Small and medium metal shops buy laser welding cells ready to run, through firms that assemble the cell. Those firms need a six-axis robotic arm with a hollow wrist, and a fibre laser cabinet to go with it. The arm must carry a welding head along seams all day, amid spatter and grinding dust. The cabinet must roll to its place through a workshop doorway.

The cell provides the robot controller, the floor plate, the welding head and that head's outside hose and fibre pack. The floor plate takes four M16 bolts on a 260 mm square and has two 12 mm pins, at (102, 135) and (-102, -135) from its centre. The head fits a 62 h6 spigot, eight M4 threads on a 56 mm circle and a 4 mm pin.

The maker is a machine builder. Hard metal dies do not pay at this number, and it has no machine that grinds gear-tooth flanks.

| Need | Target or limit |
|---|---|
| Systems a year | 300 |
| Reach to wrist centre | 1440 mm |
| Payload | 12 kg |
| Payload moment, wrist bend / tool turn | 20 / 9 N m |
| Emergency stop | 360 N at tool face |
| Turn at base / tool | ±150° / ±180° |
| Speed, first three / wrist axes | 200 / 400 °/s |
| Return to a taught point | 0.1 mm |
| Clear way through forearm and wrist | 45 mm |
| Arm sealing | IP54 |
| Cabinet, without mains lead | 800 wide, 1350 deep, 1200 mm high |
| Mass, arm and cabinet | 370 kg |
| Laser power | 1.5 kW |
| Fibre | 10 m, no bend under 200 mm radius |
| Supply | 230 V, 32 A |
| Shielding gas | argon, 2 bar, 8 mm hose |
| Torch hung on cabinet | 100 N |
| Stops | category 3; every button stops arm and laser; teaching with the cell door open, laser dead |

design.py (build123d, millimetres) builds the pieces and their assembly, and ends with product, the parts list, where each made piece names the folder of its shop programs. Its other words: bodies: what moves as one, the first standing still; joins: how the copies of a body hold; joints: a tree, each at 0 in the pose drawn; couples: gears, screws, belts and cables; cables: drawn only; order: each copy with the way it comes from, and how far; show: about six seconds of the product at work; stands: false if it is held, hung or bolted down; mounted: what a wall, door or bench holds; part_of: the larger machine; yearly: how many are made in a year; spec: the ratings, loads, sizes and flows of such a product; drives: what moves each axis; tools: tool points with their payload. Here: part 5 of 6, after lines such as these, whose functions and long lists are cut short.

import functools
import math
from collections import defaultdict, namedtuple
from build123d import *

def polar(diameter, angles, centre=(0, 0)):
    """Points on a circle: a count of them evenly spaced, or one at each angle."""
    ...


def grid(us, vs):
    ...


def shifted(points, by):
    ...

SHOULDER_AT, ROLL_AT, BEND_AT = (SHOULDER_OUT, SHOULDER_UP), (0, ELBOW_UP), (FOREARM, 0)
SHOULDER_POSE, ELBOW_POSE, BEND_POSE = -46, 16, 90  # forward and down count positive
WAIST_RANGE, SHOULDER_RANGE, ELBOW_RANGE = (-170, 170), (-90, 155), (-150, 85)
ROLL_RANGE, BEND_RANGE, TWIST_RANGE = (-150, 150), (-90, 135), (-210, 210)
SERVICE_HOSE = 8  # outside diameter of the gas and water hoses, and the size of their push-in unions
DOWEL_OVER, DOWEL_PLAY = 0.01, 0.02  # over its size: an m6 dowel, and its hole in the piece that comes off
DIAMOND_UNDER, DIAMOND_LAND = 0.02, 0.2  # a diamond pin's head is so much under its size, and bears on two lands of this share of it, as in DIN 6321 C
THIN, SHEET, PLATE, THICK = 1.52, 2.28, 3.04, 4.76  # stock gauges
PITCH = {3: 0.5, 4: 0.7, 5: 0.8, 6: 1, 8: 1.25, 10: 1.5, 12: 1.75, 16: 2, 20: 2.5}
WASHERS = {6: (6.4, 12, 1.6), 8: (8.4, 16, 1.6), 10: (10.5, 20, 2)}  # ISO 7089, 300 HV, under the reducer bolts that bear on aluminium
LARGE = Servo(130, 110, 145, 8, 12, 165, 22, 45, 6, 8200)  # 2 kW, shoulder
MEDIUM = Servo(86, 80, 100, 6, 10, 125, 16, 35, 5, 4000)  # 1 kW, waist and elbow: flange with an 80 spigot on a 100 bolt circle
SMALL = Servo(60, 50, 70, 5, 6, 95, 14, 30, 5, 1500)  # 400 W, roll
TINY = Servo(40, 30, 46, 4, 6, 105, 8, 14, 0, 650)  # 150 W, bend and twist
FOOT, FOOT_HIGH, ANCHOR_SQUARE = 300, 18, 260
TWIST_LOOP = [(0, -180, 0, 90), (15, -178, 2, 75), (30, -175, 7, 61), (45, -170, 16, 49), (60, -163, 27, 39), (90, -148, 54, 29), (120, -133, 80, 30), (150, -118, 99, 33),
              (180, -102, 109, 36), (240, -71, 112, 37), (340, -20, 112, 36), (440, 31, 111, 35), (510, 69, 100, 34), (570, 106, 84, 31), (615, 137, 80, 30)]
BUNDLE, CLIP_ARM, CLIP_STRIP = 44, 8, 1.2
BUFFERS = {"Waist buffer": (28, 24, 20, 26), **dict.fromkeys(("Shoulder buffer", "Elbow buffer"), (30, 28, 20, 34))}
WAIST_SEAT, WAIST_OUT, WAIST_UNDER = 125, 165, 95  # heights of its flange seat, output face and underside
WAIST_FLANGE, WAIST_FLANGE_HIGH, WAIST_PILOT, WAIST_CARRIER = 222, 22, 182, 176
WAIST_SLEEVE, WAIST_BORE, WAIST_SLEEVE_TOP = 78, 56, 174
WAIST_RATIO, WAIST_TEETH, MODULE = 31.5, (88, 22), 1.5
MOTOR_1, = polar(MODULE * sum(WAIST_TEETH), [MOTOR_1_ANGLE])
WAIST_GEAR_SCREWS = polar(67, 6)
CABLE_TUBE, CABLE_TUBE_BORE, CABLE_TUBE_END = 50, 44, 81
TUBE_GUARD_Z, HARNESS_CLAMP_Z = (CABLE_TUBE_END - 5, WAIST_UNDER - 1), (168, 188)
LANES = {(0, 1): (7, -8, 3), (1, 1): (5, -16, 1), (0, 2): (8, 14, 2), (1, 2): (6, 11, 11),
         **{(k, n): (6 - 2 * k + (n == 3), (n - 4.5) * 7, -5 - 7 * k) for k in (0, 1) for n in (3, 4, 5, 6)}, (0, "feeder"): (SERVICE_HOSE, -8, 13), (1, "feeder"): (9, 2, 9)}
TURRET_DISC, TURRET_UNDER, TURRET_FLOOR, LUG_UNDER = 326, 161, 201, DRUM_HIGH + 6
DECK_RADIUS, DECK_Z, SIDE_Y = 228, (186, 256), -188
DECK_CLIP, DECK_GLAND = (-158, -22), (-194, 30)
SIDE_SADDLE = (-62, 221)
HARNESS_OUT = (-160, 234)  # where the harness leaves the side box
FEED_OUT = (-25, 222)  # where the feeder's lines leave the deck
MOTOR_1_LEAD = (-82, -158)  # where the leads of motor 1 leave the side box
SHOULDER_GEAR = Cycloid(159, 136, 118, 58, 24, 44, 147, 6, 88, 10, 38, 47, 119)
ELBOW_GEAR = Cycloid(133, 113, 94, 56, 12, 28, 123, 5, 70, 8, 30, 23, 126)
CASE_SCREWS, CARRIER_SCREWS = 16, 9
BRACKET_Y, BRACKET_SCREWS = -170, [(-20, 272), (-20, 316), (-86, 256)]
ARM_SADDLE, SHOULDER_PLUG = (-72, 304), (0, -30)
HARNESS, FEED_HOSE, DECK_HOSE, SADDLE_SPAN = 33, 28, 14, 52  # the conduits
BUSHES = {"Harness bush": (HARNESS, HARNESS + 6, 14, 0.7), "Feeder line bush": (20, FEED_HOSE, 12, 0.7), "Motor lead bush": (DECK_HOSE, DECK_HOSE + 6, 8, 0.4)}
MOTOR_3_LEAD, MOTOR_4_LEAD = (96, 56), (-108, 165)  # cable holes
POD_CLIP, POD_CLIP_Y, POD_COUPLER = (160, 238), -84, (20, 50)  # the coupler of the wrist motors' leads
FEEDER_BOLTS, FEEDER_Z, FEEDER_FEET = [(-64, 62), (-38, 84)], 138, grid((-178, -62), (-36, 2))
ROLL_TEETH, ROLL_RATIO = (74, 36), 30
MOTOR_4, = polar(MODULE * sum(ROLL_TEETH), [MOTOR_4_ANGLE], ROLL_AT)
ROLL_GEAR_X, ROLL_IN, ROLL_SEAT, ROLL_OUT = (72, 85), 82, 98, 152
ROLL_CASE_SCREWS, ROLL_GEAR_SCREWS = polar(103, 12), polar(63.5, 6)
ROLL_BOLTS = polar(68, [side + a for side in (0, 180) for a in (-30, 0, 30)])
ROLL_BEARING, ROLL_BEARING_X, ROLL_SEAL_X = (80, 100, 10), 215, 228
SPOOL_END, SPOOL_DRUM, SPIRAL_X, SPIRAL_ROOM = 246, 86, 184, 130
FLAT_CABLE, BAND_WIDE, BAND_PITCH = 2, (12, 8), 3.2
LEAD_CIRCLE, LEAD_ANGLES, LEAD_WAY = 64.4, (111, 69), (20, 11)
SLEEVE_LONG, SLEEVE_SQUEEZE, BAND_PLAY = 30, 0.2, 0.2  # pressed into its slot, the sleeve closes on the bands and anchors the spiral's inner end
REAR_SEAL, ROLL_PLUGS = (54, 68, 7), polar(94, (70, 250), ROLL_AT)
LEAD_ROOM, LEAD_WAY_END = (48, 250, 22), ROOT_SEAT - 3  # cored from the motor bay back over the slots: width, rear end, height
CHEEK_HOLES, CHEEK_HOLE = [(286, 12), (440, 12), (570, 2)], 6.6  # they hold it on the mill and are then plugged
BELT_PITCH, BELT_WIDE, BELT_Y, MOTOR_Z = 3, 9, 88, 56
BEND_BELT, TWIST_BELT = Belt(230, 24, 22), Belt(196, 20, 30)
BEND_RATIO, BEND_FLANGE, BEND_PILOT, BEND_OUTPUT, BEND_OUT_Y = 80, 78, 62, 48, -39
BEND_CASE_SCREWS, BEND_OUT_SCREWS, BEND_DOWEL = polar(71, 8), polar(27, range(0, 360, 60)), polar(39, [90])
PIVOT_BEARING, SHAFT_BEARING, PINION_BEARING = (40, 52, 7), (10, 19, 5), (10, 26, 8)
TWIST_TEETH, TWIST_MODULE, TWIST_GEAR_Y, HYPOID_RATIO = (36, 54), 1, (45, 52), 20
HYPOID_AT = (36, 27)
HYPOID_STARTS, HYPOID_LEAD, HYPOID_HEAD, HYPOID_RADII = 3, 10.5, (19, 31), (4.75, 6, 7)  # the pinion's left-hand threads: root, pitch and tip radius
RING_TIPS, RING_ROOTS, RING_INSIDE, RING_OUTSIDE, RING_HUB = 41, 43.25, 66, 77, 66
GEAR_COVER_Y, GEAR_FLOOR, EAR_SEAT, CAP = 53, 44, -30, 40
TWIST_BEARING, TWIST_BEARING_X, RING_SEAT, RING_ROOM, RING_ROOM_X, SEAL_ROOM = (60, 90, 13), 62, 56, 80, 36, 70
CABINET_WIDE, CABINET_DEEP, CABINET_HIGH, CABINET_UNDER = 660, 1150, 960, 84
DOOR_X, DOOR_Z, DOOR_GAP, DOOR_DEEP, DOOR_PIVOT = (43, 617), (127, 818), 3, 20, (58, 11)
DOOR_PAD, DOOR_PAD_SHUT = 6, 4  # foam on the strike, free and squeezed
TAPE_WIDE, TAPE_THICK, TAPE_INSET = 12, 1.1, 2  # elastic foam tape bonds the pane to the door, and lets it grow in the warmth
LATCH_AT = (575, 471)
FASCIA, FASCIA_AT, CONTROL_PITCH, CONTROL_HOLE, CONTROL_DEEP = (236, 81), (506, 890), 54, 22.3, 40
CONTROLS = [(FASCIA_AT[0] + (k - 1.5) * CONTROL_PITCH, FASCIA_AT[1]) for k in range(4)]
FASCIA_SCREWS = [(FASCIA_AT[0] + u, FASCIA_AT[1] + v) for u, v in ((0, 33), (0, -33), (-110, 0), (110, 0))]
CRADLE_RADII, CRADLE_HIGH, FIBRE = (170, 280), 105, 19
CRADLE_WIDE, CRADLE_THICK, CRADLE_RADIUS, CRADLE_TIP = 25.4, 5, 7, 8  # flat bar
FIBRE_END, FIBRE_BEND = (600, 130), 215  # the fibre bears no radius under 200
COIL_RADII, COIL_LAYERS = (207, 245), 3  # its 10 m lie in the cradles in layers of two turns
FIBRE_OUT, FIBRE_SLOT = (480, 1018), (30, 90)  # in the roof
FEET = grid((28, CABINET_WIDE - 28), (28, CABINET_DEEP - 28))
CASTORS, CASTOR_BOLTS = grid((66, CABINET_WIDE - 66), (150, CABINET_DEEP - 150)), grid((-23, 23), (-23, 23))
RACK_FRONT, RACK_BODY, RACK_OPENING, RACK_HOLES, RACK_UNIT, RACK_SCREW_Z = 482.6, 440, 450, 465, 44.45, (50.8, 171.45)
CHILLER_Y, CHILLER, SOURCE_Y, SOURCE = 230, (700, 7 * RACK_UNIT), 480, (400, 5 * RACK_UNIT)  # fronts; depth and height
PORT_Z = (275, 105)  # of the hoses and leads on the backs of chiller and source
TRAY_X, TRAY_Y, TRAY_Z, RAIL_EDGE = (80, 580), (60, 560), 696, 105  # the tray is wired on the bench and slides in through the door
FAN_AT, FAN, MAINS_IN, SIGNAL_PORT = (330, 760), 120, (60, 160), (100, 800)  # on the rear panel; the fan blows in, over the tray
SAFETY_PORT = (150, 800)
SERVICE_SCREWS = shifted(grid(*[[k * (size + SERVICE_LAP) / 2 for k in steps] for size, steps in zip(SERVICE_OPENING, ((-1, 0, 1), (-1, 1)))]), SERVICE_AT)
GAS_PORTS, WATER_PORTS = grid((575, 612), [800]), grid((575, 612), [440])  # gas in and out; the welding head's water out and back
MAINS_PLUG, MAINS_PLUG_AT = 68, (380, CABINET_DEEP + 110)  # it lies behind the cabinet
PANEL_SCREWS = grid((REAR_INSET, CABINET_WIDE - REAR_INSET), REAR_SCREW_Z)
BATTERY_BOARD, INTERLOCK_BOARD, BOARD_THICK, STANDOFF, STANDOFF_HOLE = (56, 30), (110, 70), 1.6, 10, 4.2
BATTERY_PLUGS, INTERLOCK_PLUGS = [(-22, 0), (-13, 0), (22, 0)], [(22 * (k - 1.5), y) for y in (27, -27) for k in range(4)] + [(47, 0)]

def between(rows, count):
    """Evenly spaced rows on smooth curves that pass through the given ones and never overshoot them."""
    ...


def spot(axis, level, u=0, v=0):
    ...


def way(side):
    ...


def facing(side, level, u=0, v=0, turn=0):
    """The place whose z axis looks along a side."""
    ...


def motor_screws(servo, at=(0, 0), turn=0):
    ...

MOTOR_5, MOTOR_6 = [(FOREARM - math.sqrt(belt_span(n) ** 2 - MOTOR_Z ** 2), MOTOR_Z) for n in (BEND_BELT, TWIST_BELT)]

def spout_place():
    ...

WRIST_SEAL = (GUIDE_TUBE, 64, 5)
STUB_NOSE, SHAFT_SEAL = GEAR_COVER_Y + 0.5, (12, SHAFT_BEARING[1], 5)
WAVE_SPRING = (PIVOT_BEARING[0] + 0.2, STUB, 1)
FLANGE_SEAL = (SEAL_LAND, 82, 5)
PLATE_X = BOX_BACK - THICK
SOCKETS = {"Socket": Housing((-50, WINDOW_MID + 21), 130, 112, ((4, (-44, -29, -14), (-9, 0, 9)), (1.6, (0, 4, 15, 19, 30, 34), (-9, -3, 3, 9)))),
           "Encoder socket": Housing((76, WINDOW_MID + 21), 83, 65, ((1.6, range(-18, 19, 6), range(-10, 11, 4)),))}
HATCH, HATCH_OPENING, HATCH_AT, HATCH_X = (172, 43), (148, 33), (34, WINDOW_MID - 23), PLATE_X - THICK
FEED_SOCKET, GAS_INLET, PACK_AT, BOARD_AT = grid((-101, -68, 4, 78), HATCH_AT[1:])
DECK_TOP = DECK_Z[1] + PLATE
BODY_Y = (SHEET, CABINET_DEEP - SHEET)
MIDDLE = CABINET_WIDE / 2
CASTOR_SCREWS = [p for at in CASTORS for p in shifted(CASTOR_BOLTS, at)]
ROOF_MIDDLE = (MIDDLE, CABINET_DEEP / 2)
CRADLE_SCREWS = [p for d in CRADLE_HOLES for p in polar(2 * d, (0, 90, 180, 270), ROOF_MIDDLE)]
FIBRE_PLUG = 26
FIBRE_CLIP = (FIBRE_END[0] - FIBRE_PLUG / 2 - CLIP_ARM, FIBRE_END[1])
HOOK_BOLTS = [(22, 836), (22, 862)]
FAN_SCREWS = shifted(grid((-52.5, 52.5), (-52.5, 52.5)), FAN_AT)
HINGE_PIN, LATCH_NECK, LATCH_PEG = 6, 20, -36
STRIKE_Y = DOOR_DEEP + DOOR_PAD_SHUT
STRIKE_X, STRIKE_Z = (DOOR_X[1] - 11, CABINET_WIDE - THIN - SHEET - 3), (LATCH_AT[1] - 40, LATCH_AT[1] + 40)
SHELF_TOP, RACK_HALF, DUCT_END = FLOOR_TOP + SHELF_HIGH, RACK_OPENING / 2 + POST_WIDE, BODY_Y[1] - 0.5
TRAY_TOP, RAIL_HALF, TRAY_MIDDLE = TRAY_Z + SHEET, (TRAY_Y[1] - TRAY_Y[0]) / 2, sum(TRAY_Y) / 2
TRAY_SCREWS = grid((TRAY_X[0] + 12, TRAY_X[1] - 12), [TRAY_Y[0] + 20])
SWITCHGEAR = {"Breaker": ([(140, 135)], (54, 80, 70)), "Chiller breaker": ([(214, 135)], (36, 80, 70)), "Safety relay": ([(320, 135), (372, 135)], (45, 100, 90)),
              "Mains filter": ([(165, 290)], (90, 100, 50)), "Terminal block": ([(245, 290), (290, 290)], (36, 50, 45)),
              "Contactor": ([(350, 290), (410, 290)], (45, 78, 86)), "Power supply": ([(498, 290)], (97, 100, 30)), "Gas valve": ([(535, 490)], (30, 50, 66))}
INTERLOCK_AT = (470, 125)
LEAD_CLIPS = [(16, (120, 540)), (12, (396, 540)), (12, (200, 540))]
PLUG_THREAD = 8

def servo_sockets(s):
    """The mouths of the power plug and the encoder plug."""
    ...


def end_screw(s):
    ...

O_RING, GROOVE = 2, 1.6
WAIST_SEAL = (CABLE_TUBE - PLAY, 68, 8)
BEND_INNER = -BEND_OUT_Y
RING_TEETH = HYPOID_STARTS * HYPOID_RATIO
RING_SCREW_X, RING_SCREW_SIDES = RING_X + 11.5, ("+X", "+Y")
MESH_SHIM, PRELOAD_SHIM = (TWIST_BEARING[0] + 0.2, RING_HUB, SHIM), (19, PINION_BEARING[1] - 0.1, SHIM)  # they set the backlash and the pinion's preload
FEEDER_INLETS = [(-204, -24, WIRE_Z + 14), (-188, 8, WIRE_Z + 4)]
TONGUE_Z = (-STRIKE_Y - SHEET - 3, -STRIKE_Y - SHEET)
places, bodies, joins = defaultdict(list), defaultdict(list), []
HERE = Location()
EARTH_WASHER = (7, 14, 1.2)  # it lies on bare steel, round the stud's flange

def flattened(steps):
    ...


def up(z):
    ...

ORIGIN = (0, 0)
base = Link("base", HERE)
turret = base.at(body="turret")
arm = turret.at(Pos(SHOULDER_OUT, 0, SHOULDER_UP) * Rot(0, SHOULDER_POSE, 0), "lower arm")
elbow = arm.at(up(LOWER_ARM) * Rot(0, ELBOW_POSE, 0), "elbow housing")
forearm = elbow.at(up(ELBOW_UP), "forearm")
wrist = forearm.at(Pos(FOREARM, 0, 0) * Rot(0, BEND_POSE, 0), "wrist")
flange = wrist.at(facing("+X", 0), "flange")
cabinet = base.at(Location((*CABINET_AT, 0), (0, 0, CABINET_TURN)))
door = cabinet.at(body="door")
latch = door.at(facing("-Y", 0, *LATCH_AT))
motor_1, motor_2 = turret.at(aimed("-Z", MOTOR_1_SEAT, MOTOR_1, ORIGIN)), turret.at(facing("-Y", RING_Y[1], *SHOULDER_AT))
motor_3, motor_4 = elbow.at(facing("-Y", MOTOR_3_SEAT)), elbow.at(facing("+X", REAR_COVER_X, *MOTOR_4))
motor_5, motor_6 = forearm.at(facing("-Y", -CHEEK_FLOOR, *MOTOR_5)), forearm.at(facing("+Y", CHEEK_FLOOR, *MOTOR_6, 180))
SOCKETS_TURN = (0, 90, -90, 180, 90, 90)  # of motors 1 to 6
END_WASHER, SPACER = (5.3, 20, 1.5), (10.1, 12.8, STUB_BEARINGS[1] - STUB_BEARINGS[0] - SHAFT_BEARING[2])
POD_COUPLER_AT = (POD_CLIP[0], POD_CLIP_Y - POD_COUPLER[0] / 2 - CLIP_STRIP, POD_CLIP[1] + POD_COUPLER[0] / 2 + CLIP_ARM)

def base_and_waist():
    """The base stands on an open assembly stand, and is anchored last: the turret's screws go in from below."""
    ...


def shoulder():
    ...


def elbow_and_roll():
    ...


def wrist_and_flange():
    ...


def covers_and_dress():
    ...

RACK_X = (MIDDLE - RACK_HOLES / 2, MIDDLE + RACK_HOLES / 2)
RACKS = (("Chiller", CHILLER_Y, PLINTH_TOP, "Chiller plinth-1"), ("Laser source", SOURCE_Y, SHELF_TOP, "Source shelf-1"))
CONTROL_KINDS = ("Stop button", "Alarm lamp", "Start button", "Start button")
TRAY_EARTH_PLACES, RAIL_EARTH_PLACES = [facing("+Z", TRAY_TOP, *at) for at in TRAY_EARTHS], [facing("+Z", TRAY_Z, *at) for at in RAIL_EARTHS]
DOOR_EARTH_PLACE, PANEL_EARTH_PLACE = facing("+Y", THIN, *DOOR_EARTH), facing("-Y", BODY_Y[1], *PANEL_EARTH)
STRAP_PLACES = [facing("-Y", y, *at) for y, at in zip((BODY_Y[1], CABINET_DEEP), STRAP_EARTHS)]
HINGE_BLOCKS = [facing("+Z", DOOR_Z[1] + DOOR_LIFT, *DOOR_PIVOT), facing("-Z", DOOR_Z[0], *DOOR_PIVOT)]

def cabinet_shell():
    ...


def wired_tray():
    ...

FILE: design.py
def cabinet_fittings():
    handle, fascia = latch.at(body="latch handle"), cabinet.at(facing("-Y", -THIN))
    return [
        [cabinet.step(cabinet.copies("Castor fork", Pos(*at)) + cabinet.copies("Castor wheel", Pos(*at)), "-Z", 100) for at in CASTORS],
        cabinet.screws(6, 12, "-Z", CABINET_UNDER - 2.5, CASTOR_SCREWS, 90),
        [cabinet.group(f"foot {k + 1}", "-Z", 130, cabinet.step(cabinet.copies("Foot spindle", Pos(*at)) + cabinet.copies("Foot pad", Pos(*at))),
                       cabinet.put("Foot nut", "+Z", 50, facing("-Z", CABINET_UNDER, *at)))
         for k, at in enumerate(FEET)],
        [[cabinet.put(name, "-Y", 1000, Pos(MIDDLE, y, z)), cabinet.screws(5, 8, "-Y", y - 3, grid(RACK_X, [z + dz for dz in RACK_SCREW_Z]), y + 20)]
         for name, y, z, _ in RACKS[::-1]],
        cabinet.group("tray", "-Y", 600, wired_tray()),
        cabinet.put("Screw M5x8", [(0, 0, -40), (0, -120, 0)], 0, *[facing("-Z", TRAY_Z - SHEET, *p) for p in TRAY_SCREWS]),
        cabinet.group("fascia", "-Y", 80, cabinet.put("Fascia plate"),
                      [fascia.step(fascia.copies(kind + " body", Pos(*at)) + fascia.copies(kind + " head", Pos(*at)), "+Z", 40)
                       for kind, at in zip(CONTROL_KINDS, CONTROLS)],
                      cabinet.onto("Lock nut M22", "+Y", 0, CONTROLS, 50)),
        cabinet.screws(3, 6, "-Y", -THIN, FASCIA_SCREWS, 40),
        cabinet.onto("Door pad", "-Y", STRIKE_Y, [(STRIKE_X[0] + 8, LATCH_AT[1])], 60, ("Door strike-1", "glue")),
        door.group("door", "-Y", 60, door.put("Door"), door.earth_point("Door-1", DOOR_EARTH_PLACE),
                   door.put("Window tape", "+Y", 40, join=("Door-1", "glue")), door.put("Window", "+Y", 40, join=("Window tape-1", "glue")),
                   latch.step(latch.copies("Latch body") + handle.copies("Latch handle"), "+Z", 50), latch.onto("Lock nut M20", "-Z", -THIN, [ORIGIN])),
        [cabinet.put("Hinge pin", [(0, 0, z), (0, 60, 0), (-25, 0, 0), (0, 1200, 0)], 0, block * up(-16), join=(f"Hinge block-{k + 1}", "press"))
         for k, (block, z) in enumerate(zip(HINGE_BLOCKS, (-60, 80)))],
        [handle.put(kind, [(0, 0, -40), (12, 0, 0), (0, 200, 0), (0, 0, -1200)], 0, at) for kind, at in (("Latch tongue", HERE), ("Screw M6x12", facing("-Z", TONGUE_Z[0])))],
        cabinet.put("Fibre cradle", "+Z", 40, *[Location((*ROOF_MIDDLE, CABINET_HIGH), (0, 0, a)) for a in (0, 90, 180, 270)]),
        cabinet.screws(5, 10, "+Z", CABINET_HIGH + CRADLE_THICK, CRADLE_SCREWS, 110),
        cabinet.onto("Fibre grommet", "+Z", CABINET_HIGH, [FIBRE_OUT], 30, ("Hood-1", "snap")),
        cabinet.group("fibre end", "+Z", 40, cabinet.put("Fibre connector", None, 0, facing("-Y", FIBRE_END[1] + 22, FIBRE_END[0], FIBRE_AXIS)),
                      cabinet.put("Connector clip", "-Y", 80, facing("+Z", CABINET_HIGH, *FIBRE_CLIP), join=("Fibre connector-1", "clamp"))),
        cabinet.screws(5, 8, "+Z", CABINET_HIGH + CLIP_STRIP - 0.1, [FIBRE_CLIP], 40),
        cabinet.put("Hook", "+X", 40), cabinet.screws(5, 8, "+X", CABINET_WIDE + PLATE, HOOK_BOLTS, 60),
        cabinet.group("rear panel", "+Y", 70, cabinet.put("Rear panel"), cabinet.clinch(5, "Rear panel-1", "-Y", BODY_Y[1], SERVICE_SCREWS),
                      [cabinet.earth_point("Rear panel-1", place) for place in (PANEL_EARTH_PLACE, STRAP_PLACES[0])],
                      cabinet.onto("Fan", "-Y", BODY_Y[1], [FAN_AT]), cabinet.screws(4, 12, "+Y", CABINET_DEEP, FAN_SCREWS),
                      cabinet.bulkhead("Gland M25", 25, "+Y", CABINET_DEEP, MAINS_IN, SHEET),
                      [cabinet.bulkhead(kind, 20, "+Y", CABINET_DEEP, at, SHEET) for kind, at in (("Signal socket", SIGNAL_PORT), ("Safety socket", SAFETY_PORT))],
                      [cabinet.bulkhead(kind, 14, "+Y", CABINET_DEEP, at, SHEET)
                       for kind, ports in (("Gas union", GAS_PORTS), ("Water union", WATER_PORTS)) for at in ports]),
        cabinet.screws(5, 8, "+Y", CABINET_DEEP, PANEL_SCREWS, 30),
        cabinet.group("service cover", "+Y", 60, cabinet.put("Service cover"), cabinet.earth_point("Service cover-1", STRAP_PLACES[1])),
        cabinet.screws(5, 8, "+Y", CABINET_DEEP + THIN, SERVICE_SCREWS, 30),
        cabinet.put("Mains plug", "+Z", 80, facing("+X", MAINS_PLUG_AT[0], MAINS_PLUG_AT[1], MAINS_PLUG / 2)),
    ]


FIBRE_AXIS = CABINET_HIGH + CLIP_STRIP + FIBRE_PLUG / 2
order = flattened([base_and_waist(), shoulder(), elbow_and_roll(), wrist_and_flange(), covers_and_dress(),
                   cabinet.group("cabinet", "+X", 1500, cabinet_shell(), cabinet_fittings())])


# ======== The list of pieces

BLUE, WHITE, BLACK, BRIGHT = "#0a84dc paint", "#f2f2f2 paint", "black paint", "steel"
# The aluminium castings are heat treated to T6 by the foundry, before machining
# The spur gears are hobbed to size and ground only on their seats, since no machine of the shop grinds flanks
MADE = {
    ("aluminium A356", BLUE): ["Turret", "Lower arm", "Elbow housing", "Pod cover", "Forearm", "Right cover", "Left cover", "Wrist body"],
    ("cast iron", BLUE): ["Base"],
    ("aluminium 6061-T6", BLUE): ["Rear cover", "Gear cover"],
    ("aluminium 6061-T6", "aluminium"): ["Roll spool"],
    ("steel C45", BRIGHT): ["Cable tube", "Guide tube", "Stub axle", "Tool flange"],
    ("steel C45", "blackened steel"): ["Bearing retainer"],
    ("case-hardening steel 16MnCr5", BRIGHT): ["Centre gear", "Waist pinion", "Roll gear", "Roll pinion", "Twist shaft", "Twist wheel"],
    ("steel DC01", BLUE): ["Connector plate", "Bottom cover", "Deck cover", "Side plate", "Conduit plate", "Battery hatch"],
    ("steel DC01", "zinc steel"): ["Saddle", "Motor plate"],
    ("mild steel S235", BLACK): ["Feeder bracket"],
    ("steel DC01", WHITE): ["Floor pan", "Left wall", "Right wall", "Hood", "Front frame", "Rear panel",
                            "Door", "Door strike", "Rack post", "Source shelf", "Electrics tray", "Tray rail", "Chiller plinth", "Exhaust duct",
                            "Shelf tie", "Service cover"],
    ("structural steel S355", WHITE): ["Fibre cradle", "Hook"],
    ("stainless steel 304", "stainless steel"): ["Fascia plate"],
    ("acrylic", "#1c2236 plastic"): ["Window"],  # tinted and see-through
    ("FR4", "green plastic"): ["Battery board", "Interlock board"],
}
pieces = {name: {"folder": name.lower().replace(" ", "_"), "material": material, "finish": finish} for (material, finish), names in MADE.items() for name in names}
# Screws of the arm are class 12.9 and go in with thread locker; covers, motor flanges and carriers lie on liquid gasket
pieces |= {kind: {"bought": "ISO4762 " + kind.split()[1], "finish": "blackened steel"} for kind in places if kind.startswith("Screw")}
for kind in ("Screw M6x35", "Screw M8x35"):  # the hub bolts are painted with the arm
    pieces[kind]["finish"] = BLUE
pieces |= {kind: {"bought": name} for kind, name in {
    "Anchor washer": "ISO7089 M16", "Castor nut": "CLINCH M6", "Foot nut": "ISO4032 M12", "Earth nut": "ISO4032 M5", "Set screw": "ISO4026 M4x5",
    **{f"Clinch nut M{d}": f"CLINCH M{d}" for d in (3, 4, 5)}, "Standoff": f"STANDOFF M3x{STANDOFF}", "Hinge pin": f"ISO2338 {HINGE_PIN}x30",
    "Shaft bearing inner ring": "BEARING 6800", "Shaft bearing outer ring": "BEARING 6800", **{f"Washer M{d}": f"ISO7089 M{d}" for d in WASHERS}}.items()}
for kind in ("Washer M6", "Washer M8"):
    pieces[kind]["finish"] = BLUE
O_RINGS = {"Waist O-ring": WAIST_PILOT, "Shoulder O-ring": SHOULDER_GEAR.pilot, "Elbow O-ring": ELBOW_GEAR.pilot}
pieces |= {kind: {"bought": f"ORING {pilot - 2 * GROOVE:g}x{O_RING}", "material": "rubber NBR"} for kind, pilot in O_RINGS.items()}


def threads(d, z0, z1, points=(ORIGIN,), male=False, pitch=None):
    return [{"male": male, "d": d, "pitch": pitch or PITCH[d], "from": [*p, z0], "to": [*p, z1]} for p in points]


def buy(name, material, finish, parts, tapped=None):
    """One bought article; parts: the grams of each of its pieces; tapped: their threads."""
    for kind, grams in parts.items():
        pieces[kind] = {"bought": name, "material": material, "finish": finish, "grams": round(grams, 1), **({"threads": tapped[kind]} if kind in (tapped or {}) else {})}


SERVOS = {"Servo 2000 W": LARGE, "Servo 1000 W": MEDIUM, "Servo 400 W": SMALL, "Servo 150 W": TINY}
for kind, s in SERVOS.items():
    buy(f"AC servo motor 200 V {kind[6:]}, 3000 rpm rated and 6000 at most, with shaft seal, 24 V holding brake and absolute encoder", "steel", BLACK,
        {f"{kind} {part}": s.grams * share for part, share in (("stator", 0.55), ("brake", 0.19), ("encoder", 0.06), ("rotor", 0.2))},
        {f"{kind} rotor": threads(end_screw(s), s.reach - 0.3 * (s is TINY), s.reach - 2.6 * end_screw(s)),
         **({f"{kind} stator": threads(s.screw, 0, -s.flange, motor_screws(s))} if s is TINY else {})})
buy(f"hollow cycloidal reducer 50C, {WAIST_RATIO}:1, with main bearings and a grease port in its case", "steel", BRIGHT,
    {"Waist reducer case": 4600, "Waist reducer carrier": 8900, "Waist reducer input": 1100},
    {"Waist reducer input": threads(5, WAIST_SLEEVE_TOP, WAIST_SLEEVE_TOP - 12, WAIST_GEAR_SCREWS)})
for name, size, g, grams in (("Shoulder", "of the high-torque series, flange 159, 565 N m at 15 rpm", SHOULDER_GEAR, 6800), ("Elbow", "25N", ELBOW_GEAR, 3800)):
    buy(f"cycloidal reducer {size}, {g.ratio}:1, with main bearings and input gear", "steel", BRIGHT,
        {f"{name} reducer case": grams * 0.42, f"{name} reducer carrier": grams * 0.58, f"{name} input gear": grams * 0.05},
        {f"{name} reducer carrier": threads(g.out_screw, 0, 2.2 * g.out_screw, polar(g.out_circle, CARRIER_SCREWS)),
         **({f"{name} reducer case": threads(g.case_screw, g.flange_to, g.flange_from, polar(g.case_circle, CASE_SCREWS))} if g is SHOULDER_GEAR else {})})
buy(f"large-bore strain wave reducer, {ROLL_RATIO}:1, with cross roller bearing", "steel", BRIGHT,
    {"Roll reducer case": 1100, "Roll reducer output": 500, "Roll reducer input": 600},
    {"Roll reducer output": threads(5, ROLL_OUT, ROLL_OUT - 18, ROLL_BOLTS), "Roll reducer input": threads(3, ROLL_IN, ROLL_IN + 9, ROLL_GEAR_SCREWS)})
buy(f"high-torque cup strain wave reducer 17, {BEND_RATIO}:1, 29 N m, with cross roller bearing and input shaft, sealed and greased for life", "steel", BRIGHT,
    {"Bend reducer case": 510, "Bend reducer output": 190, "Bend reducer input": 70},
    {"Bend reducer output": threads(5, BEND_INNER, BEND_INNER + 12, BEND_OUT_SCREWS), "Bend reducer input": threads(3, BELT_Y - 0.3, BELT_Y - 8)})
buy(f"hypoid reducer gear set, {RING_TEETH}:{HYPOID_STARTS}, hardened and lapped", "steel", BRIGHT, {"Hypoid pinion": 30, "Hypoid ring": 230},  # sold as a matched pair
    {"Hypoid ring": [{"male": False, "d": 4, "pitch": PITCH[4], "from": list(spot(side, RING_HUB / 2, 0, RING_SCREW_X)),
                      "to": list(spot(side, RING_SEAT / 2, 0, RING_SCREW_X))} for side in RING_SCREW_SIDES]})
for kind, name, size, grams in (("Roll", "thin section bearing", ROLL_BEARING, 150), ("Pivot", "sealed thin section bearing", PIVOT_BEARING, 33),
                                ("Twist", "crossed roller bearing", TWIST_BEARING, 300), ("Head", "angular contact ball bearing 7000 C,", PINION_BEARING, 19),
                                ("Tail", "angular contact ball bearing 7000 C,", PINION_BEARING, 19)):
    buy("{} {} x {} x {}".format(name, *size), "bearing steel 100Cr6", BRIGHT, {f"{kind} bearing inner ring": grams * 0.35, f"{kind} bearing outer ring": grams * 0.65})
SEALS = {"Cable tube seal": WAIST_SEAL, "Roll seal": ROLL_BEARING, "Rear seal": REAR_SEAL, "Wrist seal": WRIST_SEAL, "Flange seal": FLANGE_SEAL,
         "Shaft seal": SHAFT_SEAL}
for kind, size in SEALS.items():
    buy("rotary shaft seal {:.0f} x {} x {}, NBR".format(*size), "rubber NBR", "black rubber", {kind: size[1] * size[2] / 25})
PULLEYS = {"Motor pulley": TWIST_BELT.motor, "Driven pulley": TWIST_BELT.driven, "Bend motor pulley": BEND_BELT.motor, "Bend driven pulley": BEND_BELT.driven}
for kind, teeth in PULLEYS.items():
    buy(f"timing pulley HTD 3M, {teeth} teeth, bore 8 with flat", "aluminium", "aluminium", {kind: teeth * 0.7})
for kind, teeth in (("Bend belt", BEND_BELT.teeth), ("Twist belt", TWIST_BELT.teeth)):
    buy(f"timing belt HTD {teeth * BELT_PITCH}-3M-{BELT_WIDE}", "rubber CR", "black rubber", {kind: teeth * 0.07})
buy(f"sealing cap {CAP} x 7, NBR", "rubber NBR", "black rubber", {"Sealing cap": 12})
buy("socket head anchor bolt M16", "steel", "blackened steel", {"Anchor bolt": 82}, {"Anchor bolt": threads(16, 0, -FOOT_HIGH - 4, male=True)})
pieces["Anchor bolt"]["hosted"] = True  # M16 x 45 into the floor plate of the welding cell; drawn only down to that plate
buy("washer 5.3 x 20 x 1.5", "steel", "zinc steel", {"End washer": 3.4})
buy("spacer sleeve {} x {} x {:g}".format(*SPACER), "steel", BRIGHT, {"Bearing spacer": 3})
for kind, size, grams in (("Mesh shim", MESH_SHIM, 2.3), ("Preload shim", PRELOAD_SHIM, 1)):
    buy("shim ring {:.0f} x {:.0f} x {}, steel".format(*size), "steel", BRIGHT, {kind: grams})
buy("wave spring washer {:.0f} x {}, 2 high when free".format(*WAVE_SPRING), "spring steel", BRIGHT, {"Wave spring": 0.8})
DOWELS = {f"Dowel {d}x{long}": (d + DOWEL_OVER, long) for d, long in ((4, 12), (5, 16))}
for kind, (d, long) in DOWELS.items():
    buy(f"hardened dowel pin {d:.0f} m6 x {long}, steel, ISO 8734", "bearing steel 100Cr6", BRIGHT, {kind: d * d * long / 162})
DIAMOND_PINS = {f"Diamond pin {d}x{long}": (d, long) for d, long in ((4, 12), (5, 16), (6, 16), (8, 20))}
for kind, (d, long) in DIAMOND_PINS.items():
    buy(f"hardened diamond locating pin, shank {d} m6, head {d - DIAMOND_UNDER}, {long} long, steel", "bearing steel 100Cr6", BRIGHT, {kind: d * d * long / 200})
buy(f"push-on cable guard for a {CABLE_TUBE} tube, TPU 95 Shore A", "TPU", "black plastic", {"Tube guard": 16})
buy(f"slit strain relief insert {CABLE_TUBE_BORE}, for {len(LANES)} lines", "rubber NBR", "black rubber", {"Harness clamp": 26})
buy("round in-line coupler, 24 poles, keyed, 250 V 6 A, screened", "brass", "nickel", {"Pod coupler": 60})
buy("screw plug M10 with hexagon socket and bonded seal", "steel", BLUE, {"Plug": 8}, {"Plug": threads(10, 0, -PLUG_THREAD, male=True)})
buy(f"blanking plug for a {CHEEK_HOLE} hole", "rubber NBR", "black rubber", {"Blanking plug": 0.6})
for kind, (d, high, stud, long) in BUFFERS.items():
    buy(f"stop pin {d} x {high} with urethane sleeve and stud M{stud}", "alloy steel 42CrMo4", "black rubber",
        {kind: d * d * high / 180}, {kind: threads(stud, 0, -long, male=True)})
pieces["Elbow buffer"]["finish"] = BLUE  # painted with the housing
for kind, (bore, hole, long, _) in BUSHES.items():
    buy(f"slit strain relief bush with gripping ribs, {bore} x {hole} x {long}", "rubber NBR", "black rubber", {kind: (hole ** 2 - bore ** 2) * long / 1000})
buy("slit oval strain relief insert {} x {} x {}, for flat cables {} x 2 and {} x 2".format(*LEAD_WAY, SLEEVE_LONG, *BAND_WIDE), "rubber NBR", "black rubber", {"Wrist lead sleeve": 6})
buy("oval grommet for a hole {} x {}".format(*FIBRE_SLOT), "rubber EPDM", "black rubber", {"Fibre grommet": 10})
buy(f"self-adhesive foam strip 15 x {DOOR_PAD}", "foam", "black rubber", {"Door pad": 0.8})
buy(f"double-sided acrylic foam tape {TAPE_WIDE} x {TAPE_THICK}", "foam", "black rubber", {"Window tape": 16})
buy("four-roll wire feeder with gear motor 24 V 80 W", "aluminium", BLACK, {"Feeder body": 3300, "Feeder rolls": 1100},
    {"Feeder body": threads(6, FEEDER_Z, FEEDER_Z + 12, FEEDER_FEET)})
pieces["Feeder rolls"]["finish"] = "chrome"
buy("heavy-duty panel socket, size 24B, modular, keyed, 9 contacts of 40 A, 24 of 10 A and earth", "aluminium", "grey paint", {"Socket": 330})
buy("heavy-duty panel socket, size 10B, keyed, 42 contacts of 10 A and earth", "aluminium", "grey paint", {"Encoder socket": 180})
FITTINGS = {"Gland M20": (20, 12, "cable gland M20 with blanking plug"), "Gland M25": (25, 16, "cable gland M25, cable 10 to 17"),
            "Feeder socket": (20, 10, "round panel socket M20, 7 poles, keyed"),
            "Signal socket": (20, 10, "round panel socket M20, 19 poles, keyed"), "Safety socket": (20, 10, "round panel socket M20, 16 poles, keyed"),
            "Gas union": (14, SERVICE_HOSE, f"bulkhead push-in union M14, hose {SERVICE_HOSE}"),
            "Water union": (14, SERVICE_HOSE, f"bulkhead push-in union M14, hose {SERVICE_HOSE}, self-closing")}
for kind, (d, bore, name) in FITTINGS.items():
    buy(name, "brass", "black plastic" if "Gland" in kind else "nickel", {kind: d * 1.5}, {kind: threads(d, 0, -12, male=True, pitch=1.5)})
    buy(f"lock nut M{d} x 1.5", "brass", "nickel", {f"Lock nut M{d}": d * 0.4}, {f"Lock nut M{d}": threads(d, 0, 5, pitch=1.5)})
buy("lithium back-up battery pack 3.6 V 2.6 Ah, primary, in holder with keyed plug", "ABS", "black plastic", {"Battery pack": 70})
P_CLIPS = {"Conduit clip": DECK_HOSE, "Connector clip": FIBRE_PLUG, "Bundle clip": BUNDLE, "Coupler clip": POD_COUPLER[0]} | {f"Lead clip {d}": d for d, _ in LEAD_CLIPS}
for kind, d in P_CLIPS.items():
    buy(f"P-clip {d}", "stainless steel 304", "stainless steel", {kind: d / 2})
buy("fibre connector QBH with cap", "stainless steel 304", "stainless steel", {"Fibre connector": 260})
buy("swivel castor with plate, wheel 64, 100 kg", "steel", BLACK, {"Castor fork": 210, "Castor wheel": 90})
buy("levelling foot M12 x 80, pad 58", "steel", BLACK, {"Foot spindle": 85, "Foot pad": 70}, {"Foot spindle": threads(12, 28, CABINET_UNDER + 26, male=True)})
buy("fibre laser source 1.5 kW, 19 inch 5U, 230 V 4500 W, water cooled, with key switch, isolated 24 V enable input and 10 m of fibre", "steel", "#3a4a70 paint", {"Laser source": 38000})
buy("rack chiller, 19 inch 7U, 230 V 2000 W, two circuits, 1100 m3/h of air from front to back, flow and temperature alarm contact", "steel", "#3a4a70 paint", {"Chiller": 44000})
for kind, name, grams in (("Breaker", "circuit breaker 2 poles 230 V C32 with 30 mA residual current trip", 330),
                          ("Chiller breaker", "circuit breaker 2 poles 230 V C13", 220),
                          ("Terminal block", "distribution terminal block, six bridged ways of 6 mm2, 41 A", 60),
                          ("Safety relay", "two-channel safety relay 24 V 3 W, PL e, cross-short detection, monitored reset, four force-guided contacts", 240),
                          ("Contactor", "safety contactor 230 V 32 A with mirror contact, coil 24 V 3 W with suppressor", 380),
                          ("Mains filter", "mains interference filter (choke and capacitors) 250 V 32 A, with screw terminals", 650),
                          ("Power supply", "enclosed power supply 230 V to 24 V 75 W, fused", 300), ("Gas valve", "solenoid gas valve 24 V 6 W", 220)):
    buy(name, "PA6-GF30 V0", "grey plastic", {kind: grams})
buy("fan 120 x 120 x 25, 24 V 5 W", "PBT-GF30", "black plastic", {"Fan": 160}, {"Fan": threads(4, 0, 25, shifted(FAN_SCREWS, (-FAN_AT[0], -FAN_AT[1])))})
for kind, name, colour in (("Stop button", "emergency stop button 22 mm, 24 V 3 A, two positive-opening contacts, twist release", "#e01822"),
                           ("Alarm lamp", "signal lamp 22 mm, LED 24 V", "#e01822"), ("Start button", "push button 22 mm, 24 V 3 A", "#28b44a")):
    buy(name, "PA6", "chrome", {f"{kind} body": 30, f"{kind} head": 8}, {f"{kind} body": threads(22, 0, -11, male=True, pitch=1)})
    pieces[f"{kind} head"]["finish"] = colour + " plastic"
buy("lock nut M22 x 1", "brass", "nickel", {"Lock nut M22": 9}, {"Lock nut M22": threads(22, 0, 5, pitch=1)})
buy("weld-on hinge block, bore 6", "mild steel S235", WHITE, {"Hinge block": 55})
buy("quarter-turn cabinet latch with handle, detent and key lock", "zinc", "#d8d8dc paint", {"Latch body": 110, "Latch handle": 45},
    {"Latch body": threads(LATCH_NECK, 0, -16, male=True, pitch=1.5), "Latch handle": threads(6, TONGUE_Z[0] + 0.3, -12)})
buy("mains plug IEC 60309, 230 V 32 A, with earth", "PA6", "blue plastic", {"Mains plug": 260})
buy("weld stud M5 x 12, ISO 13918 PT, copper plated", "mild steel S235", "copper", {"Earth stud": 1.6}, {"Earth stud": threads(5, 2, 12, male=True)})
buy("serrated contact washer {} x {} x {}".format(*EARTH_WASHER), "steel", "zinc steel", {"Earth washer": 1.1})
buy("ring terminal M5, 6 mm2", "copper", "tin", {"Earth lug": 3})
buy("latch tongue 45, square 8", "steel", "zinc steel", {"Latch tongue": 22})


# ======== Joints and gearing

def hinge(name, on, moves, side, limits=None, pose=0, **more):
    """The link that moves gives the axis: its origin, and one of its sides."""
    return {"name": name, "type": "hinge", "on": on.body, "moves": moves.body, "at": moves.point(0, 0, 0), "axis": moves.along(side),
            **({"range": [limit - pose for limit in limits]} if limits else {}), **more}


def spindle(name, on, side, at):
    return hinge(name, on, on.at(facing(side, 0, *at), name), "+Z")


# The axes' ranges are the controller's; stop pins lie 1 to 5 degrees beyond those of waist, shoulder and elbow.
joints = [
    hinge("waist", base, turret, "+Z", WAIST_RANGE), hinge("shoulder", turret, arm, "+Y", SHOULDER_RANGE, SHOULDER_POSE),
    hinge("elbow", arm, elbow, "+Y", ELBOW_RANGE, ELBOW_POSE),
    hinge("roll", elbow, forearm, "+X", ROLL_RANGE), hinge("bend", forearm, wrist, "+Y", BEND_RANGE, BEND_POSE), hinge("twist", wrist, flange, "+Z", TWIST_RANGE),
    spindle("waist input", turret, "+Z", ORIGIN), spindle("waist rotor", turret, "+Z", MOTOR_1),
    spindle("shoulder rotor", turret, "+Y", SHOULDER_AT), spindle("elbow rotor", elbow, "+Y", ORIGIN),
    spindle("roll input", elbow, "+X", ROLL_AT), spindle("roll rotor", elbow, "+X", MOTOR_4),
    spindle("bend input", forearm, "+Y", BEND_AT), spindle("bend rotor", forearm, "+Y", MOTOR_5),
    spindle("hypoid pinion", wrist, "+Y", HYPOID_AT), spindle("twist shaft", wrist, "+Y", ORIGIN), spindle("twist rotor", forearm, "+Y", MOTOR_6),
    hinge("door", cabinet, door.at(Pos(*DOOR_PIVOT, DOOR_Z[0])), "-Z", (0, 107), after={"latch": 90}, holds_by="hand"),
    hinge("latch", door, latch.at(body="latch handle"), "+Z", (0, 90), holds_by=["Latch body-1", "Latch handle-1"]),
]


def couple(follows, drive, ratio, follower, driver, **more):
    return {"follows": follows, "drive": drive, "ratio": ratio, "between": [follower, driver], **more}

couples = [
    couple("waist input", "waist", WAIST_RATIO, "Waist reducer input-1", "Waist reducer carrier-1", unit=True),
    couple("waist rotor", "waist input", -WAIST_TEETH[0] / WAIST_TEETH[1], "Waist pinion-1", "Centre gear-1"),
    couple("shoulder rotor", "shoulder", -SHOULDER_GEAR.ratio, "Shoulder input gear-1", "Shoulder reducer case-1", unit=True),
    couple("elbow rotor", "elbow", -ELBOW_GEAR.ratio, "Elbow input gear-1", "Elbow reducer carrier-1", unit=True),
    couple("roll input", "roll", -ROLL_RATIO, "Roll reducer input-1", "Roll reducer output-1", unit=True),
    couple("roll rotor", "roll input", -ROLL_TEETH[0] / ROLL_TEETH[1], "Roll pinion-1", "Roll gear-1"),
    couple("bend input", "bend", -BEND_RATIO, "Bend reducer input-1", "Bend reducer output-1", unit=True),
    couple("bend rotor", "bend input", BEND_BELT.driven / BEND_BELT.motor, "Bend motor pulley-1", "Bend driven pulley-1", belt="Bend belt-1"),
    couple("hypoid pinion", "twist", -HYPOID_RATIO, "Hypoid pinion-1", "Hypoid ring-1"),
    couple("twist shaft", "hypoid pinion", -TWIST_TEETH[1] / TWIST_TEETH[0], "Twist shaft-1", "Twist wheel-1"),
    # The twist motor also follows the bend axis, 1.5 to 1, since its belt passes that joint; the controller adds this
    couple("twist rotor", "twist shaft", TWIST_BELT.driven / TWIST_BELT.motor, "Motor pulley-1", "Driven pulley-1", belt="Twist belt-1"),
]

# joint, motor, copy, rated and peak torque (the lesser of motor x ratio x 0.8 and what the gearing bears), degrees a second
DRIVES = [("waist", 1000, 1, 320, 960, 260), ("shoulder", 2000, 1, 565, 1029, 230), ("elbow", 1000, 2, 245, 612, 260),
          ("roll", 400, 1, 43, 92, 470), ("bend", 150, 1, 25, 44, 470), ("twist", 150, 2, 14, 25, 700)]
drives = [{"joint": joint, "by": [f"Servo {watts} W {part}-{copy}" for part in ("stator", "rotor")], "rated": rated, "peak": peak,
           "speed": speed, "brake": True, **({"with": "bend"} if joint == "twist" else {})}
          for joint, watts, copy, rated, peak, speed in DRIVES]


# ======== Cables and hoses where covers hide them

def via(link, *points):
    return [(link.body, Vector(link.point(*p))) for p in points]


def cable(d, *legs, finish="black rubber"):
    """At each point it heads midway between the runs before and after."""
    stops = [stop for leg in legs for stop in leg]
    runs = [(b[1] - a[1]).normalized() for a, b in zip(stops, stops[1:])]
    heads = [(a + b).normalized() for a, b in zip(runs[:1] + runs, runs + runs[-1:])]
    return {"d": d, "finish": finish, "through": [[body, [round(c, 2) for c in p], [round(c, 3) for c in head]] for (body, p), head in zip(stops, heads)]}


def beside(leg, x=0, y=0, z=0):
    return [(body, p + Vector(x, y, z)) for body, p in leg]


def into_plug(motor, servo, turn, k):
    """The last run into a motor's power plug (k = 0) or encoder plug (k = 1)."""
    x, y, z = servo_sockets(servo)[k]
    return via(motor.at(Rot(0, 0, turn)), (x, y + 3, z), (x, y, z))


def twist_loop(u, v):
    """A line's way from the tube's mouth to the clip; it keeps its lane in the bundle."""
    middle = [Vector(*polar(2 * r, [angle])[0], z) for _, angle, r, z in between(TWIST_LOOP, 25)]
    lane, before, points = Vector(u, v, 0), way("-Z"), []
    for a, p, b in zip([middle[0] * 2 - middle[1]] + middle, middle, middle[1:] + [middle[-1] * 2 - middle[-2]]):
        ahead = (b - a).normalized() if points else before
        lane -= (before + ahead) * (lane.dot(ahead) / (1 + before.dot(ahead)))
        before = ahead
        points.append(tuple(p + lane))
    return points


def up_the_tube(socket, line):
    """From behind the connector plate to the clip on the bottom cover, round the loop, and up axis 1 to the clamp in the tube."""
    (y, z), (_, u, v) = socket, LANES[line]
    loop = twist_loop(u, v)[::-1]
    x1, y1, z1 = loop[0]
    return (via(base, (PLATE_X + 18, y, z), (-214, y, z), (-176, 0.62 * y + 0.38 * (y1 - 44), 0.7 * z + 0.3 * z1), (-128, 0.12 * y + 0.88 * (y1 - 36), 0.2 * z + 0.8 * z1),
                (x1 - 24, y1 - 22, z1), *loop, (u, v, WAIST_UNDER + 10))
            + via(turret, (u, v, HARNESS_CLAMP_Z[0] - 6), (u, v, HARNESS_CLAMP_Z[1]), (u, v, TURRET_FLOOR - 4)))


def pin_of(k, n):
    """Where lead n leaves the power socket (k = 0) or the encoder socket (k = 1)."""
    housing = list(SOCKETS.values())[k]
    return housing.at[0] + housing.cutout / 8 * (n - 3.5), housing.at[1]


# The harness conduit, from the side box along the lower arm's channel into the pod; the feeder's conduit beside it.
# The harness slides behind the conduit plate, so that its two loops share their slack.
HARNESS_WAY = (via(turret, (24, *HARNESS_OUT), (52, -160, 235), (116, -166, 256), (154, -168, 316), (148, -162, 388))
               + via(arm, (-32, -156, 46), (-50, -160, 150), (-55, -151, 255), (-56, -151, 335), (-60, -176, 415), (-56, -206, 500))
               + via(elbow.at(spout_place()), (-2, -32, -150), (0, -8, -66), (0, 0, -12), (0, 0, 8)))
FEED_WAY = (via(turret, (-247, -70, 222), (-221, -133, 222), (-180, -191, 222), (-128, -209, 221), (SIDE_SADDLE[0], SIDE_Y - PLATE - FEED_HOSE / 2, SIDE_SADDLE[1]),
                (10, -207, 215), (72, -207, 221), (131, -205, 262), (157, -205, 336))
            + via(arm, (-40, -205, -8), (-42, -204, 72), (-60, -195, 195), (ARM_SADDLE[0], BRACKET_Y - PLATE - FEED_HOSE / 2, ARM_SADDLE[1]),
                  (-88, -189, 403), (-129, -190, 515), (-182, -190, 645)))
CLIP_AT = (DECK_CLIP[0] + DECK_HOSE / 2 + CLIP_ARM, DECK_CLIP[1], DECK_TOP + DECK_HOSE / 2 + CLIP_STRIP)
DECK_WAY = via(turret, (*MOTOR_1_LEAD, DECK_Z[1] - 12), (-84, -156, 264), (-104, -130, 293), (-132, -84, 284),
               (CLIP_AT[0], CLIP_AT[1] - 14, CLIP_AT[2]), (CLIP_AT[0], CLIP_AT[1] + 6, CLIP_AT[2]))


def to_pod(k, n):
    """A lead of motor n, from its socket to the pod."""
    _, u, v = LANES[k, n]
    return (up_the_tube(pin_of(k, n), (k, n)) + via(turret, (u - 4, v - 28, 222 + 6 * (1 - k)),
                                                    (u - 26, -100, 224 - 6 * k), (u - 20, -146, 228 - 6 * k), (8, -160 + u, 237 - 6 * k))
            + beside(HARNESS_WAY + via(elbow.at(spout_place()), (0, 0, 56)), 0, u, 3 - 6 * k))


# From the pod's coupler on, the wrist motors' leads are screened flat cables, bonded side by side: 12 wide for six cores of 0.35 mm2, 8 for the encoder.
SPIRAL_TURNS = 5


def at_coupler(k, n, end):
    """Into the coupler's rear end (-1) or its front end (1)."""
    x, y, z = POD_COUPLER_AT
    return via(elbow, *[(x + end * (POD_COUPLER[1] / 2 + out), y + 7 * (5.5 - n), z + 6 * (k - 0.5)) for out in (3, 0)])


def through_roll(k, n):
    """On from the coupler, as a spiral round the spool, and along the spool into the forearm.

    The band is wound on through the pod's window by turning the spool. From here it winds up or unwinds by 195 degrees each way.
    """
    lane, steps = 2 * (n - 5) + k, 8 * SPIRAL_TURNS
    x, (u, v) = SPIRAL_X + 11 * (lane - 1.5), polar(LEAD_CIRCLE + BAND_PITCH * (1 - 2 * k), LEAD_ANGLES)[n - 5]
    turns = [(x, *polar(SPIRAL_ROOM - 4 - (SPIRAL_ROOM - SPOOL_DRUM - 8) * step / steps, [150 - 45 * step])[0]) for step in range(steps + 1)]
    return (at_coupler(k, n, 1)[::-1] + via(elbow, (193 + 2 * k, -100 - 3 * lane, 232), (x, -100 - 3 * lane, 196), (x, -72, 204))
            + via(forearm.at(body=elbow.body), *turns[:steps // 2]) + via(forearm, *turns[steps // 2:])
            + via(forearm, (x, -24, 39), (min(x + 3, SPIRAL_X + 14), u - 5, v + 6), (SPIRAL_X + 23, u, v + 2), (SPOOL_END - SLEEVE_LONG, u, v),
                  *[(SPOOL_END - back, u, v) for back in (SLEEVE_LONG - 6, 2, -3)], (LEAD_WAY_END, u, v + 6)))


def motor_leads(k):
    """Power and brake (k = 0) or encoder (k = 1) of all six motors: screened torsion cable for 360 degrees a metre."""
    side = 6.5 * k - 3.25
    turn = dict(enumerate(SOCKETS_TURN, 1))
    return [
        cable(LANES[k, 1][0], up_the_tube(pin_of(k, 1), (k, 1)), via(turret, (-26, -34, 222 - 7 * k), (-46, -100, 214), (-68, -146, 214 + 4 * k)), beside(DECK_WAY, side),
              via(turret, *[[(-134, -3, 271)], [(-141, -4, 287), (-130, -2, 317)]][k]), into_plug(motor_1, MEDIUM, turn[1], k)),
        cable(LANES[k, 2][0], up_the_tube(pin_of(k, 2), (k, 2)), via(turret, (20, 14 + 12 * k, 290), (18, 46 + 50 * k, 390), (32, 62 + 66 * k, 440)),
              into_plug(motor_2, LARGE, turn[2], k)),
        cable(LANES[k, 3][0], to_pod(k, 3), via(elbow, (132, -138, 196), (139 + 6 * k, -86, 194), (139 + 6 * k, -54, 180),
                                                (140 + 6 * k, -27, 148), (144 + 8 * k, -20, 112), (112 + side, -14, 70),
                                                (MOTOR_3_LEAD[0] + side, 20, MOTOR_3_LEAD[1]), (108 + side, 54 + 30 * k, 42), (100, 70 + 52 * k, 8)),
              into_plug(motor_3, MEDIUM, turn[3], k)),
        cable(LANES[k, 4][0], to_pod(k, 4), via(elbow, (132, -142, 196), (124, -116 + side, 184),
                                                (96, MOTOR_4_LEAD[0] + side, MOTOR_4_LEAD[1] + 1), (58, MOTOR_4_LEAD[0] + side, MOTOR_4_LEAD[1]),
                                                (24 - 10 * k, -90, 164 + 12 * k), (7 - 25 * k, -64, 182 + 6 * k)), into_plug(motor_4, SMALL, turn[4], k)),
        [cable(LANES[k, n][0], to_pod(k, n), via(elbow, (118, -146 + 7 * (5.5 - n), 210 + 6 * k), (114, -118 + 7 * (5.5 - n), 240 + 6 * k)), at_coupler(k, n, -1)) for n in (5, 6)],
        cable(FLAT_CABLE, through_roll(k, 5), via(forearm, (280, 8 * k - 10, 42), (293, 34 * k - 16, 52)), into_plug(motor_5, TINY, turn[5], k)),
        cable(FLAT_CABLE, through_roll(k, 6),
              beside(via(forearm, (282, 12, 38), (299, 24, 38), (318, 42, 39), (345, 46, 40), (362, 28, 40), (362, -20, 40), (378, -42, 40), (410, -44, 40)), 0, 0, 4 * k),
              via(forearm, *[[(429, -22, 42), (430, 4, 48), (428, 16, 55)], [(428, -36, 50), (427, -23, 55)]][k]), into_plug(motor_6, TINY, turn[6], k)),
    ]


def feeder_line(k):
    """The feeder's motor lead (k = 1) or its gas hose (k = 0), which hang in loops behind the elbow."""
    x, y, z = FEEDER_INLETS[k]
    loop = [via(arm, (-284, -150, 730), (-376, -122, 826), (-436, -118, 892)) + via(elbow, (-448, -112, 170), (-346, -80, 196)),
            via(arm, (-196, -182, 700)) + via(elbow, (-216, -150, 100), (-240, -84, 162), (-238, -20, 204))][k]
    return cable(LANES[k, "feeder"][0], up_the_tube((GAS_INLET, FEED_SOCKET)[k], (k, "feeder")),
                 via(turret, (-34, 2 - 10 * k, 226 + 8 * k)),
                 beside(via(turret, (-110, -20, 224), (-200, *FEED_OUT), (-232, -27, FEED_OUT[1]), (-251, -46, FEED_OUT[1])) + FEED_WAY, 0, 0, 9 * k - 4.5),
                 loop, via(elbow, (x - 30, y, z), (x, y, z)))


WIRE_RISE = 84  # a wire on the tray runs so far straight up before it arches over


def terminal(name, pole, end, copy=0):
    """Down into a terminal of the switchgear: pole -1, 0 or 1; end -1 in front, 1 behind."""
    (x, y), (wide, long, high) = SWITCHGEAR[name][0][copy], SWITCHGEAR[name][1]
    x, y, z = x + pole * wide / 3.2, y + end * (long / 2 - 7), TRAY_TOP + high * 0.7 - 4
    return via(cabinet, (x, y, TRAY_TOP + WIRE_RISE), (x, y, z + 12), (x, y, z))


def arch(d, start, end, finish="black rubber"):
    """A wire over the tray, between two legs that each run toward their terminal."""
    (body, p), (_, q), bend = start[0], end[0], 5 * d + 4
    share = min(0.5, bend / math.hypot(q.X - p.X, q.Y - p.Y))
    tops = [(body, Vector(p.X + (q.X - p.X) * t, p.Y + (q.Y - p.Y) * t, TRAY_TOP + WIRE_RISE + bend)) for t in sorted({share, 1 - share})]
    return cable(d, start[::-1], tops, end, finish=finish)


def board_plug(n):
    """Down into plug n of the interlock board; the first four lie along its rear edge."""
    (x, y), z = shifted(INTERLOCK_PLUGS, INTERLOCK_AT)[n], TRAY_Z + STANDOFF + BOARD_THICK
    return via(cabinet, (x, y, TRAY_TOP + WIRE_RISE), (x, y, z + 30), (x, y, z))


def behind(rack, x):
    """Into a port on the back of the chiller (0) or the source (1)."""
    _, y, floor, _ = RACKS[rack]
    y += (CHILLER[0] + 25, SOURCE[0] + 20)[rack]
    return via(cabinet, (MIDDLE + x, y + 14, floor + PORT_Z[rack]), (MIDDLE + x, y, floor + PORT_Z[rack]))


def lug_end(link, place):
    """Into the barrel of an earth terminal."""
    return via(link.at(place), (0, 38, 7), (0, 21, EARTH_WASHER[2] + 3.2))


CORES, EARTH_CORE = ((-1, "brown plastic"), (1, "blue plastic")), "yellow plastic"


def mains_lead(k, sheath, unit, copy=0):
    """Three cores of 4 mm2. The sheath ends in clip k; from there live and neutral go on to a unit's rear terminals, and the earth to stud k."""
    d, (x, y) = LEAD_CLIPS[k]
    clip = cabinet.at(Pos(x + d / 2 + CLIP_ARM, y, TRAY_TOP + d / 2 + CLIP_STRIP))
    return [cable(d, sheath, via(clip, (0, 50, 1), (0, -10, 0))),
            cable(4, via(clip, (0, 0, 2.5 - d / 2), (0, -18, 3 - d / 2)), lug_end(cabinet, TRAY_EARTH_PLACES[k]), finish=EARTH_CORE),
            [arch(4, via(clip, (8 * pole, -52, 60), (2 * pole, -18, 4), (2 * pole, 0, 2)), terminal(unit, pole, 1, copy), colour) for pole, colour in CORES]]


def power_lines():
    rear, (to_tray, to_panel, to_door) = CABINET_DEEP, [lug_end(cabinet, place)[::-1] for place in RAIL_EARTH_PLACES]

    def links(pole, block):
        """One conductor a terminal: live and neutral each branch at a block of their own."""
        way = lambda n, end: terminal("Terminal block", n, end, block)
        return [(terminal("Breaker", pole, -1), terminal("Mains filter", pole, -1)), (terminal("Mains filter", pole, 1), way(-1, 1)),
                (way(-1, -1), terminal("Chiller breaker", pole, -1)), (way(1, 1), terminal("Power supply", pole, 1)),
                (way(1, -1), terminal("Contactor", pole, -1)), (terminal("Contactor", pole, 1), terminal("Contactor", pole, -1, 1))]

    return [
        mains_lead(0, via(cabinet, (*MAINS_PLUG_AT, MAINS_PLUG / 2), (MAINS_PLUG_AT[0] - 110, rear + 125, 30),
                          (MAINS_IN[0] + 60, rear + 130, 95), (MAINS_IN[0], rear + 50, MAINS_IN[1]),
                           (MAINS_IN[0], rear - 24, MAINS_IN[1]), (66, 1020, 270), (74, 860, 560), (114, 700, 704)), "Breaker"),
        [arch(4, *ends, colour) for block, (pole, colour) in enumerate(CORES) for ends in links(pole, block)],
        mains_lead(1, behind(1, 0)[::-1] + via(cabinet, (334, 965, 580), (350, 975, 650), (380, 900, 712), (406, 700, 712)), "Contactor", 1),
        mains_lead(2, behind(0, 0)[::-1] + via(cabinet, (326, 1030, 420), (285, 1070, 520), (245, 1010, 680), (222, 850, 725), (215, 690, 712)), "Chiller breaker"),
        [arch(4, start, via(cabinet.at(place), (0, 62, 40)) + lug_end(cabinet, place), EARTH_CORE)
         for start, place in zip((terminal("Mains filter", 0, 1), terminal("Power supply", 0, 1), terminal("Power supply", 1, -1)), TRAY_EARTH_PLACES[4:])],
        cable(4, to_tray, lug_end(cabinet, TRAY_EARTH_PLACES[3]), finish=EARTH_CORE),
        cable(4, to_panel, via(cabinet, (60, 740, 735), (56, 1040, 725), (59, 1124, 706)), lug_end(cabinet, PANEL_EARTH_PLACE), finish=EARTH_CORE),
        # The service cover's strap hangs in a loop, so that the cover can be stood on the floor.
        cable(4, lug_end(cabinet, STRAP_PLACES[0])[::-1], via(cabinet, (196, 1122, 590), (208, 1116, 450), (264, 1116, 404), (320, 1120, 450)), lug_end(cabinet, STRAP_PLACES[1]),
              finish=EARTH_CORE),
        cable(4, to_door, via(cabinet, (56, 46, 692), (84, 24, 688)), lug_end(door, DOOR_EARTH_PLACE), finish=EARTH_CORE),
    ]


def control_lines():
    (x, z), fan = SIGNAL_PORT, (FAN_AT[0] + 40, FAN_AT[1] + 56)
    socket = via(cabinet, (x, CABINET_DEEP - 60, z), (x, CABINET_DEEP - 12, z))
    safety = via(cabinet, *[(SAFETY_PORT[0], CABINET_DEEP - back, SAFETY_PORT[1]) for back in (60, 12)])
    stop, guard = [functools.partial(terminal, "Safety relay", copy=copy) for copy in (0, 1)]
    return [
        arch(5, terminal("Power supply", 0, -1), board_plug(0)), arch(5, terminal("Gas valve", 0, -1), board_plug(2)), arch(5, guard(1, -1), board_plug(4)),
        arch(6, stop(1, 1), guard(-1, -1)), [arch(5, guard(copy, 1), terminal("Contactor", 0, -1, copy)) for copy in (0, 1)],
        arch(4, board_plug(1), via(cabinet, (450, 600, 800), (420, 950, 740), (390, 1060, 540), (382, 1025, 425)) + behind(0, 50)),
        arch(4, board_plug(3), via(cabinet, (480, 600, 830), (400, 1000, 830), (fan[0], BODY_Y[1] - 40, fan[1]), (fan[0], BODY_Y[1] - 25, fan[1]))),
        arch(4, board_plug(6), via(cabinet, (440, 600, 790), (400, 900, 725), (380, 975, 650), (372, 965, 580)) + behind(1, 40)),
        [cable(4, start[::-1], via(cabinet, (u, 104, v - 36), (u, 72, v), (u, CONTROL_DEEP - 4, v)))
         for start, (u, v) in zip((stop(-1, -1), board_plug(5), stop(0, -1), board_plug(7)), CONTROLS)],
        [arch(6, relay(-1, 1), via(cabinet, (230 + 5 * side, 600, 860)) + beside(safety, side)) for relay, side in ((stop, -2), (guard, 2))],
        arch(4, board_plug(8), via(cabinet, (380, 400, 850), (140, 760, 840)) + beside(socket, 0, 0, 2)),
        cable(6, beside(socket, 0, 0, -2)[::-1], via(cabinet, (140, 1050, 776), (280, 1040, 730), (400, 1010, 610)), behind(1, 80)),
    ]


def hoses_and_fibre():
    rear, (x, y, z) = CABINET_DEEP, (FIBRE_OUT[0], SOURCE_Y + SOURCE[0] + 34, SHELF_TOP + PORT_Z[1])
    turn_up = [(x, *p) for p in polar(2 * FIBRE_BEND, range(-60, 91, 30), (y, z + FIBRE_BEND))]
    inner, outer = COIL_RADII
    coil = [(*polar(2 * (outer - (outer - inner) * abs(k % 32 / 16 - 1)), [-45 * k], ROOF_MIDDLE)[0], CABINET_HIGH + (FIBRE + 1) * (1 + max(0, k - 1) // 16))
            for k in range(16 * COIL_LAYERS + 1)]
    return [
        [arch(SERVICE_HOSE, via(cabinet, (u - 20, 700, 826), (u, rear - 60, v), (u, rear - 12, v)), terminal("Gas valve", pole, 1), "blue plastic")
         for pole, (u, v) in zip((-1, 1), GAS_PORTS)],
        [cable(12, behind(0, u)[::-1], via(cabinet, (MIDDLE + u, 1015, 422), (MIDDLE + u, 1040, 480), (MIDDLE + u, 990, 546)), behind(1, u), finish="blue plastic")
         for u in (-150, -110)],
        [cable(SERVICE_HOSE, behind(0, port)[::-1], via(cabinet, (MIDDLE + port + 56, 1025, 415), (u, rear - 60, v - 3), (u, rear - 12, v)), finish="blue plastic")
         for port, (u, v) in zip((110, 150), WATER_PORTS)],
        # In the cell the fibre runs outside the arm and the wrist, in the dress pack that comes with the welding head
        cable(FIBRE, behind(1, x - MIDDLE)[::-1], via(cabinet, *turn_up, (505, 745, 982), *coil, (586, 400, 1004),
                                                      (FIBRE_END[0], FIBRE_END[1] + 130, FIBRE_AXIS + 3), (FIBRE_END[0], FIBRE_END[1] + 82, FIBRE_AXIS))),
    ]


# Supply rails
#   Arm, from the controller (which stands apart) through the base's power socket: 200 V three-phase from six servo drivers,
#     5.7 A (17 peak) to motors 1 and 3, 12 A (36) to motor 2, 2.8 A (8.5) to motor 4, 1.6 A (5) to motors 5 and 6;
#     24 V, 2.4 A in all, from six brake outputs, in the same leads. The controller's stop circuit cuts the drivers and drops the brakes.
#     Motors 1 to 3 take the socket's nine 40 A contacts; motors 4 to 6 take nine of its 10 A contacts and the brakes twelve.
#     The socket's earth pin goes to a stud on the connector plate, and a core of each lead to its motor.
#   Encoders: 5 V 0.9 A and six serial pairs, each with its screen, through 30 contacts of the encoder socket; 3.6 V back-up from the battery pack over the battery board.
#   Feeder: 24 V 3.5 A from the controller through the round socket; shielding gas through the union beside it.
#   Cabinet: 230 V 29 A through breaker and filter to the terminal blocks; from there over a C13 breaker to the chiller (9 A), to the fused 24 V 3 A supply,
#     whose 0 V is earthed, and over two contactors in series to the source (20 A). The interlock board hands the 24 V on to safety relays, fan, gas valve and lamp.
#   Two stop circuits, category 3, each on a safety relay of its own that checks its two channels against each other; both leave by the safety socket.
#     Emergency stop, first relay: in each channel lie in series a contact of the cabinet's stop button and the controller's stop-button output, which is
#       the bare contacts of its own button, the pendant's and any in the cell. Contacts 3 and 4 go to the controller's external emergency-stop input, live in every mode.
#     Guard, second relay: the cell door's two contacts. Contacts 3 and 4 go to the controller's guard input, which teach mode overrides for the arm alone.
#     Contacts 1 of both relays, in series, feed the first contactor and the board's RUN; contacts 2 likewise the other contactor. So every stop button stops
#       arm and laser, and with the door open the arm can be taught while the source is dead.
#     A relay resets only when the first green button is pressed and let go, with both contactors' mirror contacts closed. The red lamp is lit while the source is live.
#   The source is enabled only while both relays are in and the chiller reports flow and temperature right in both circuits; its key switch is behind the locked door.
#   The signal socket takes the gas demand, the ready contact, and the source's beam and power lines.
BOARD_X = HATCH_X + STANDOFF + BOARD_THICK
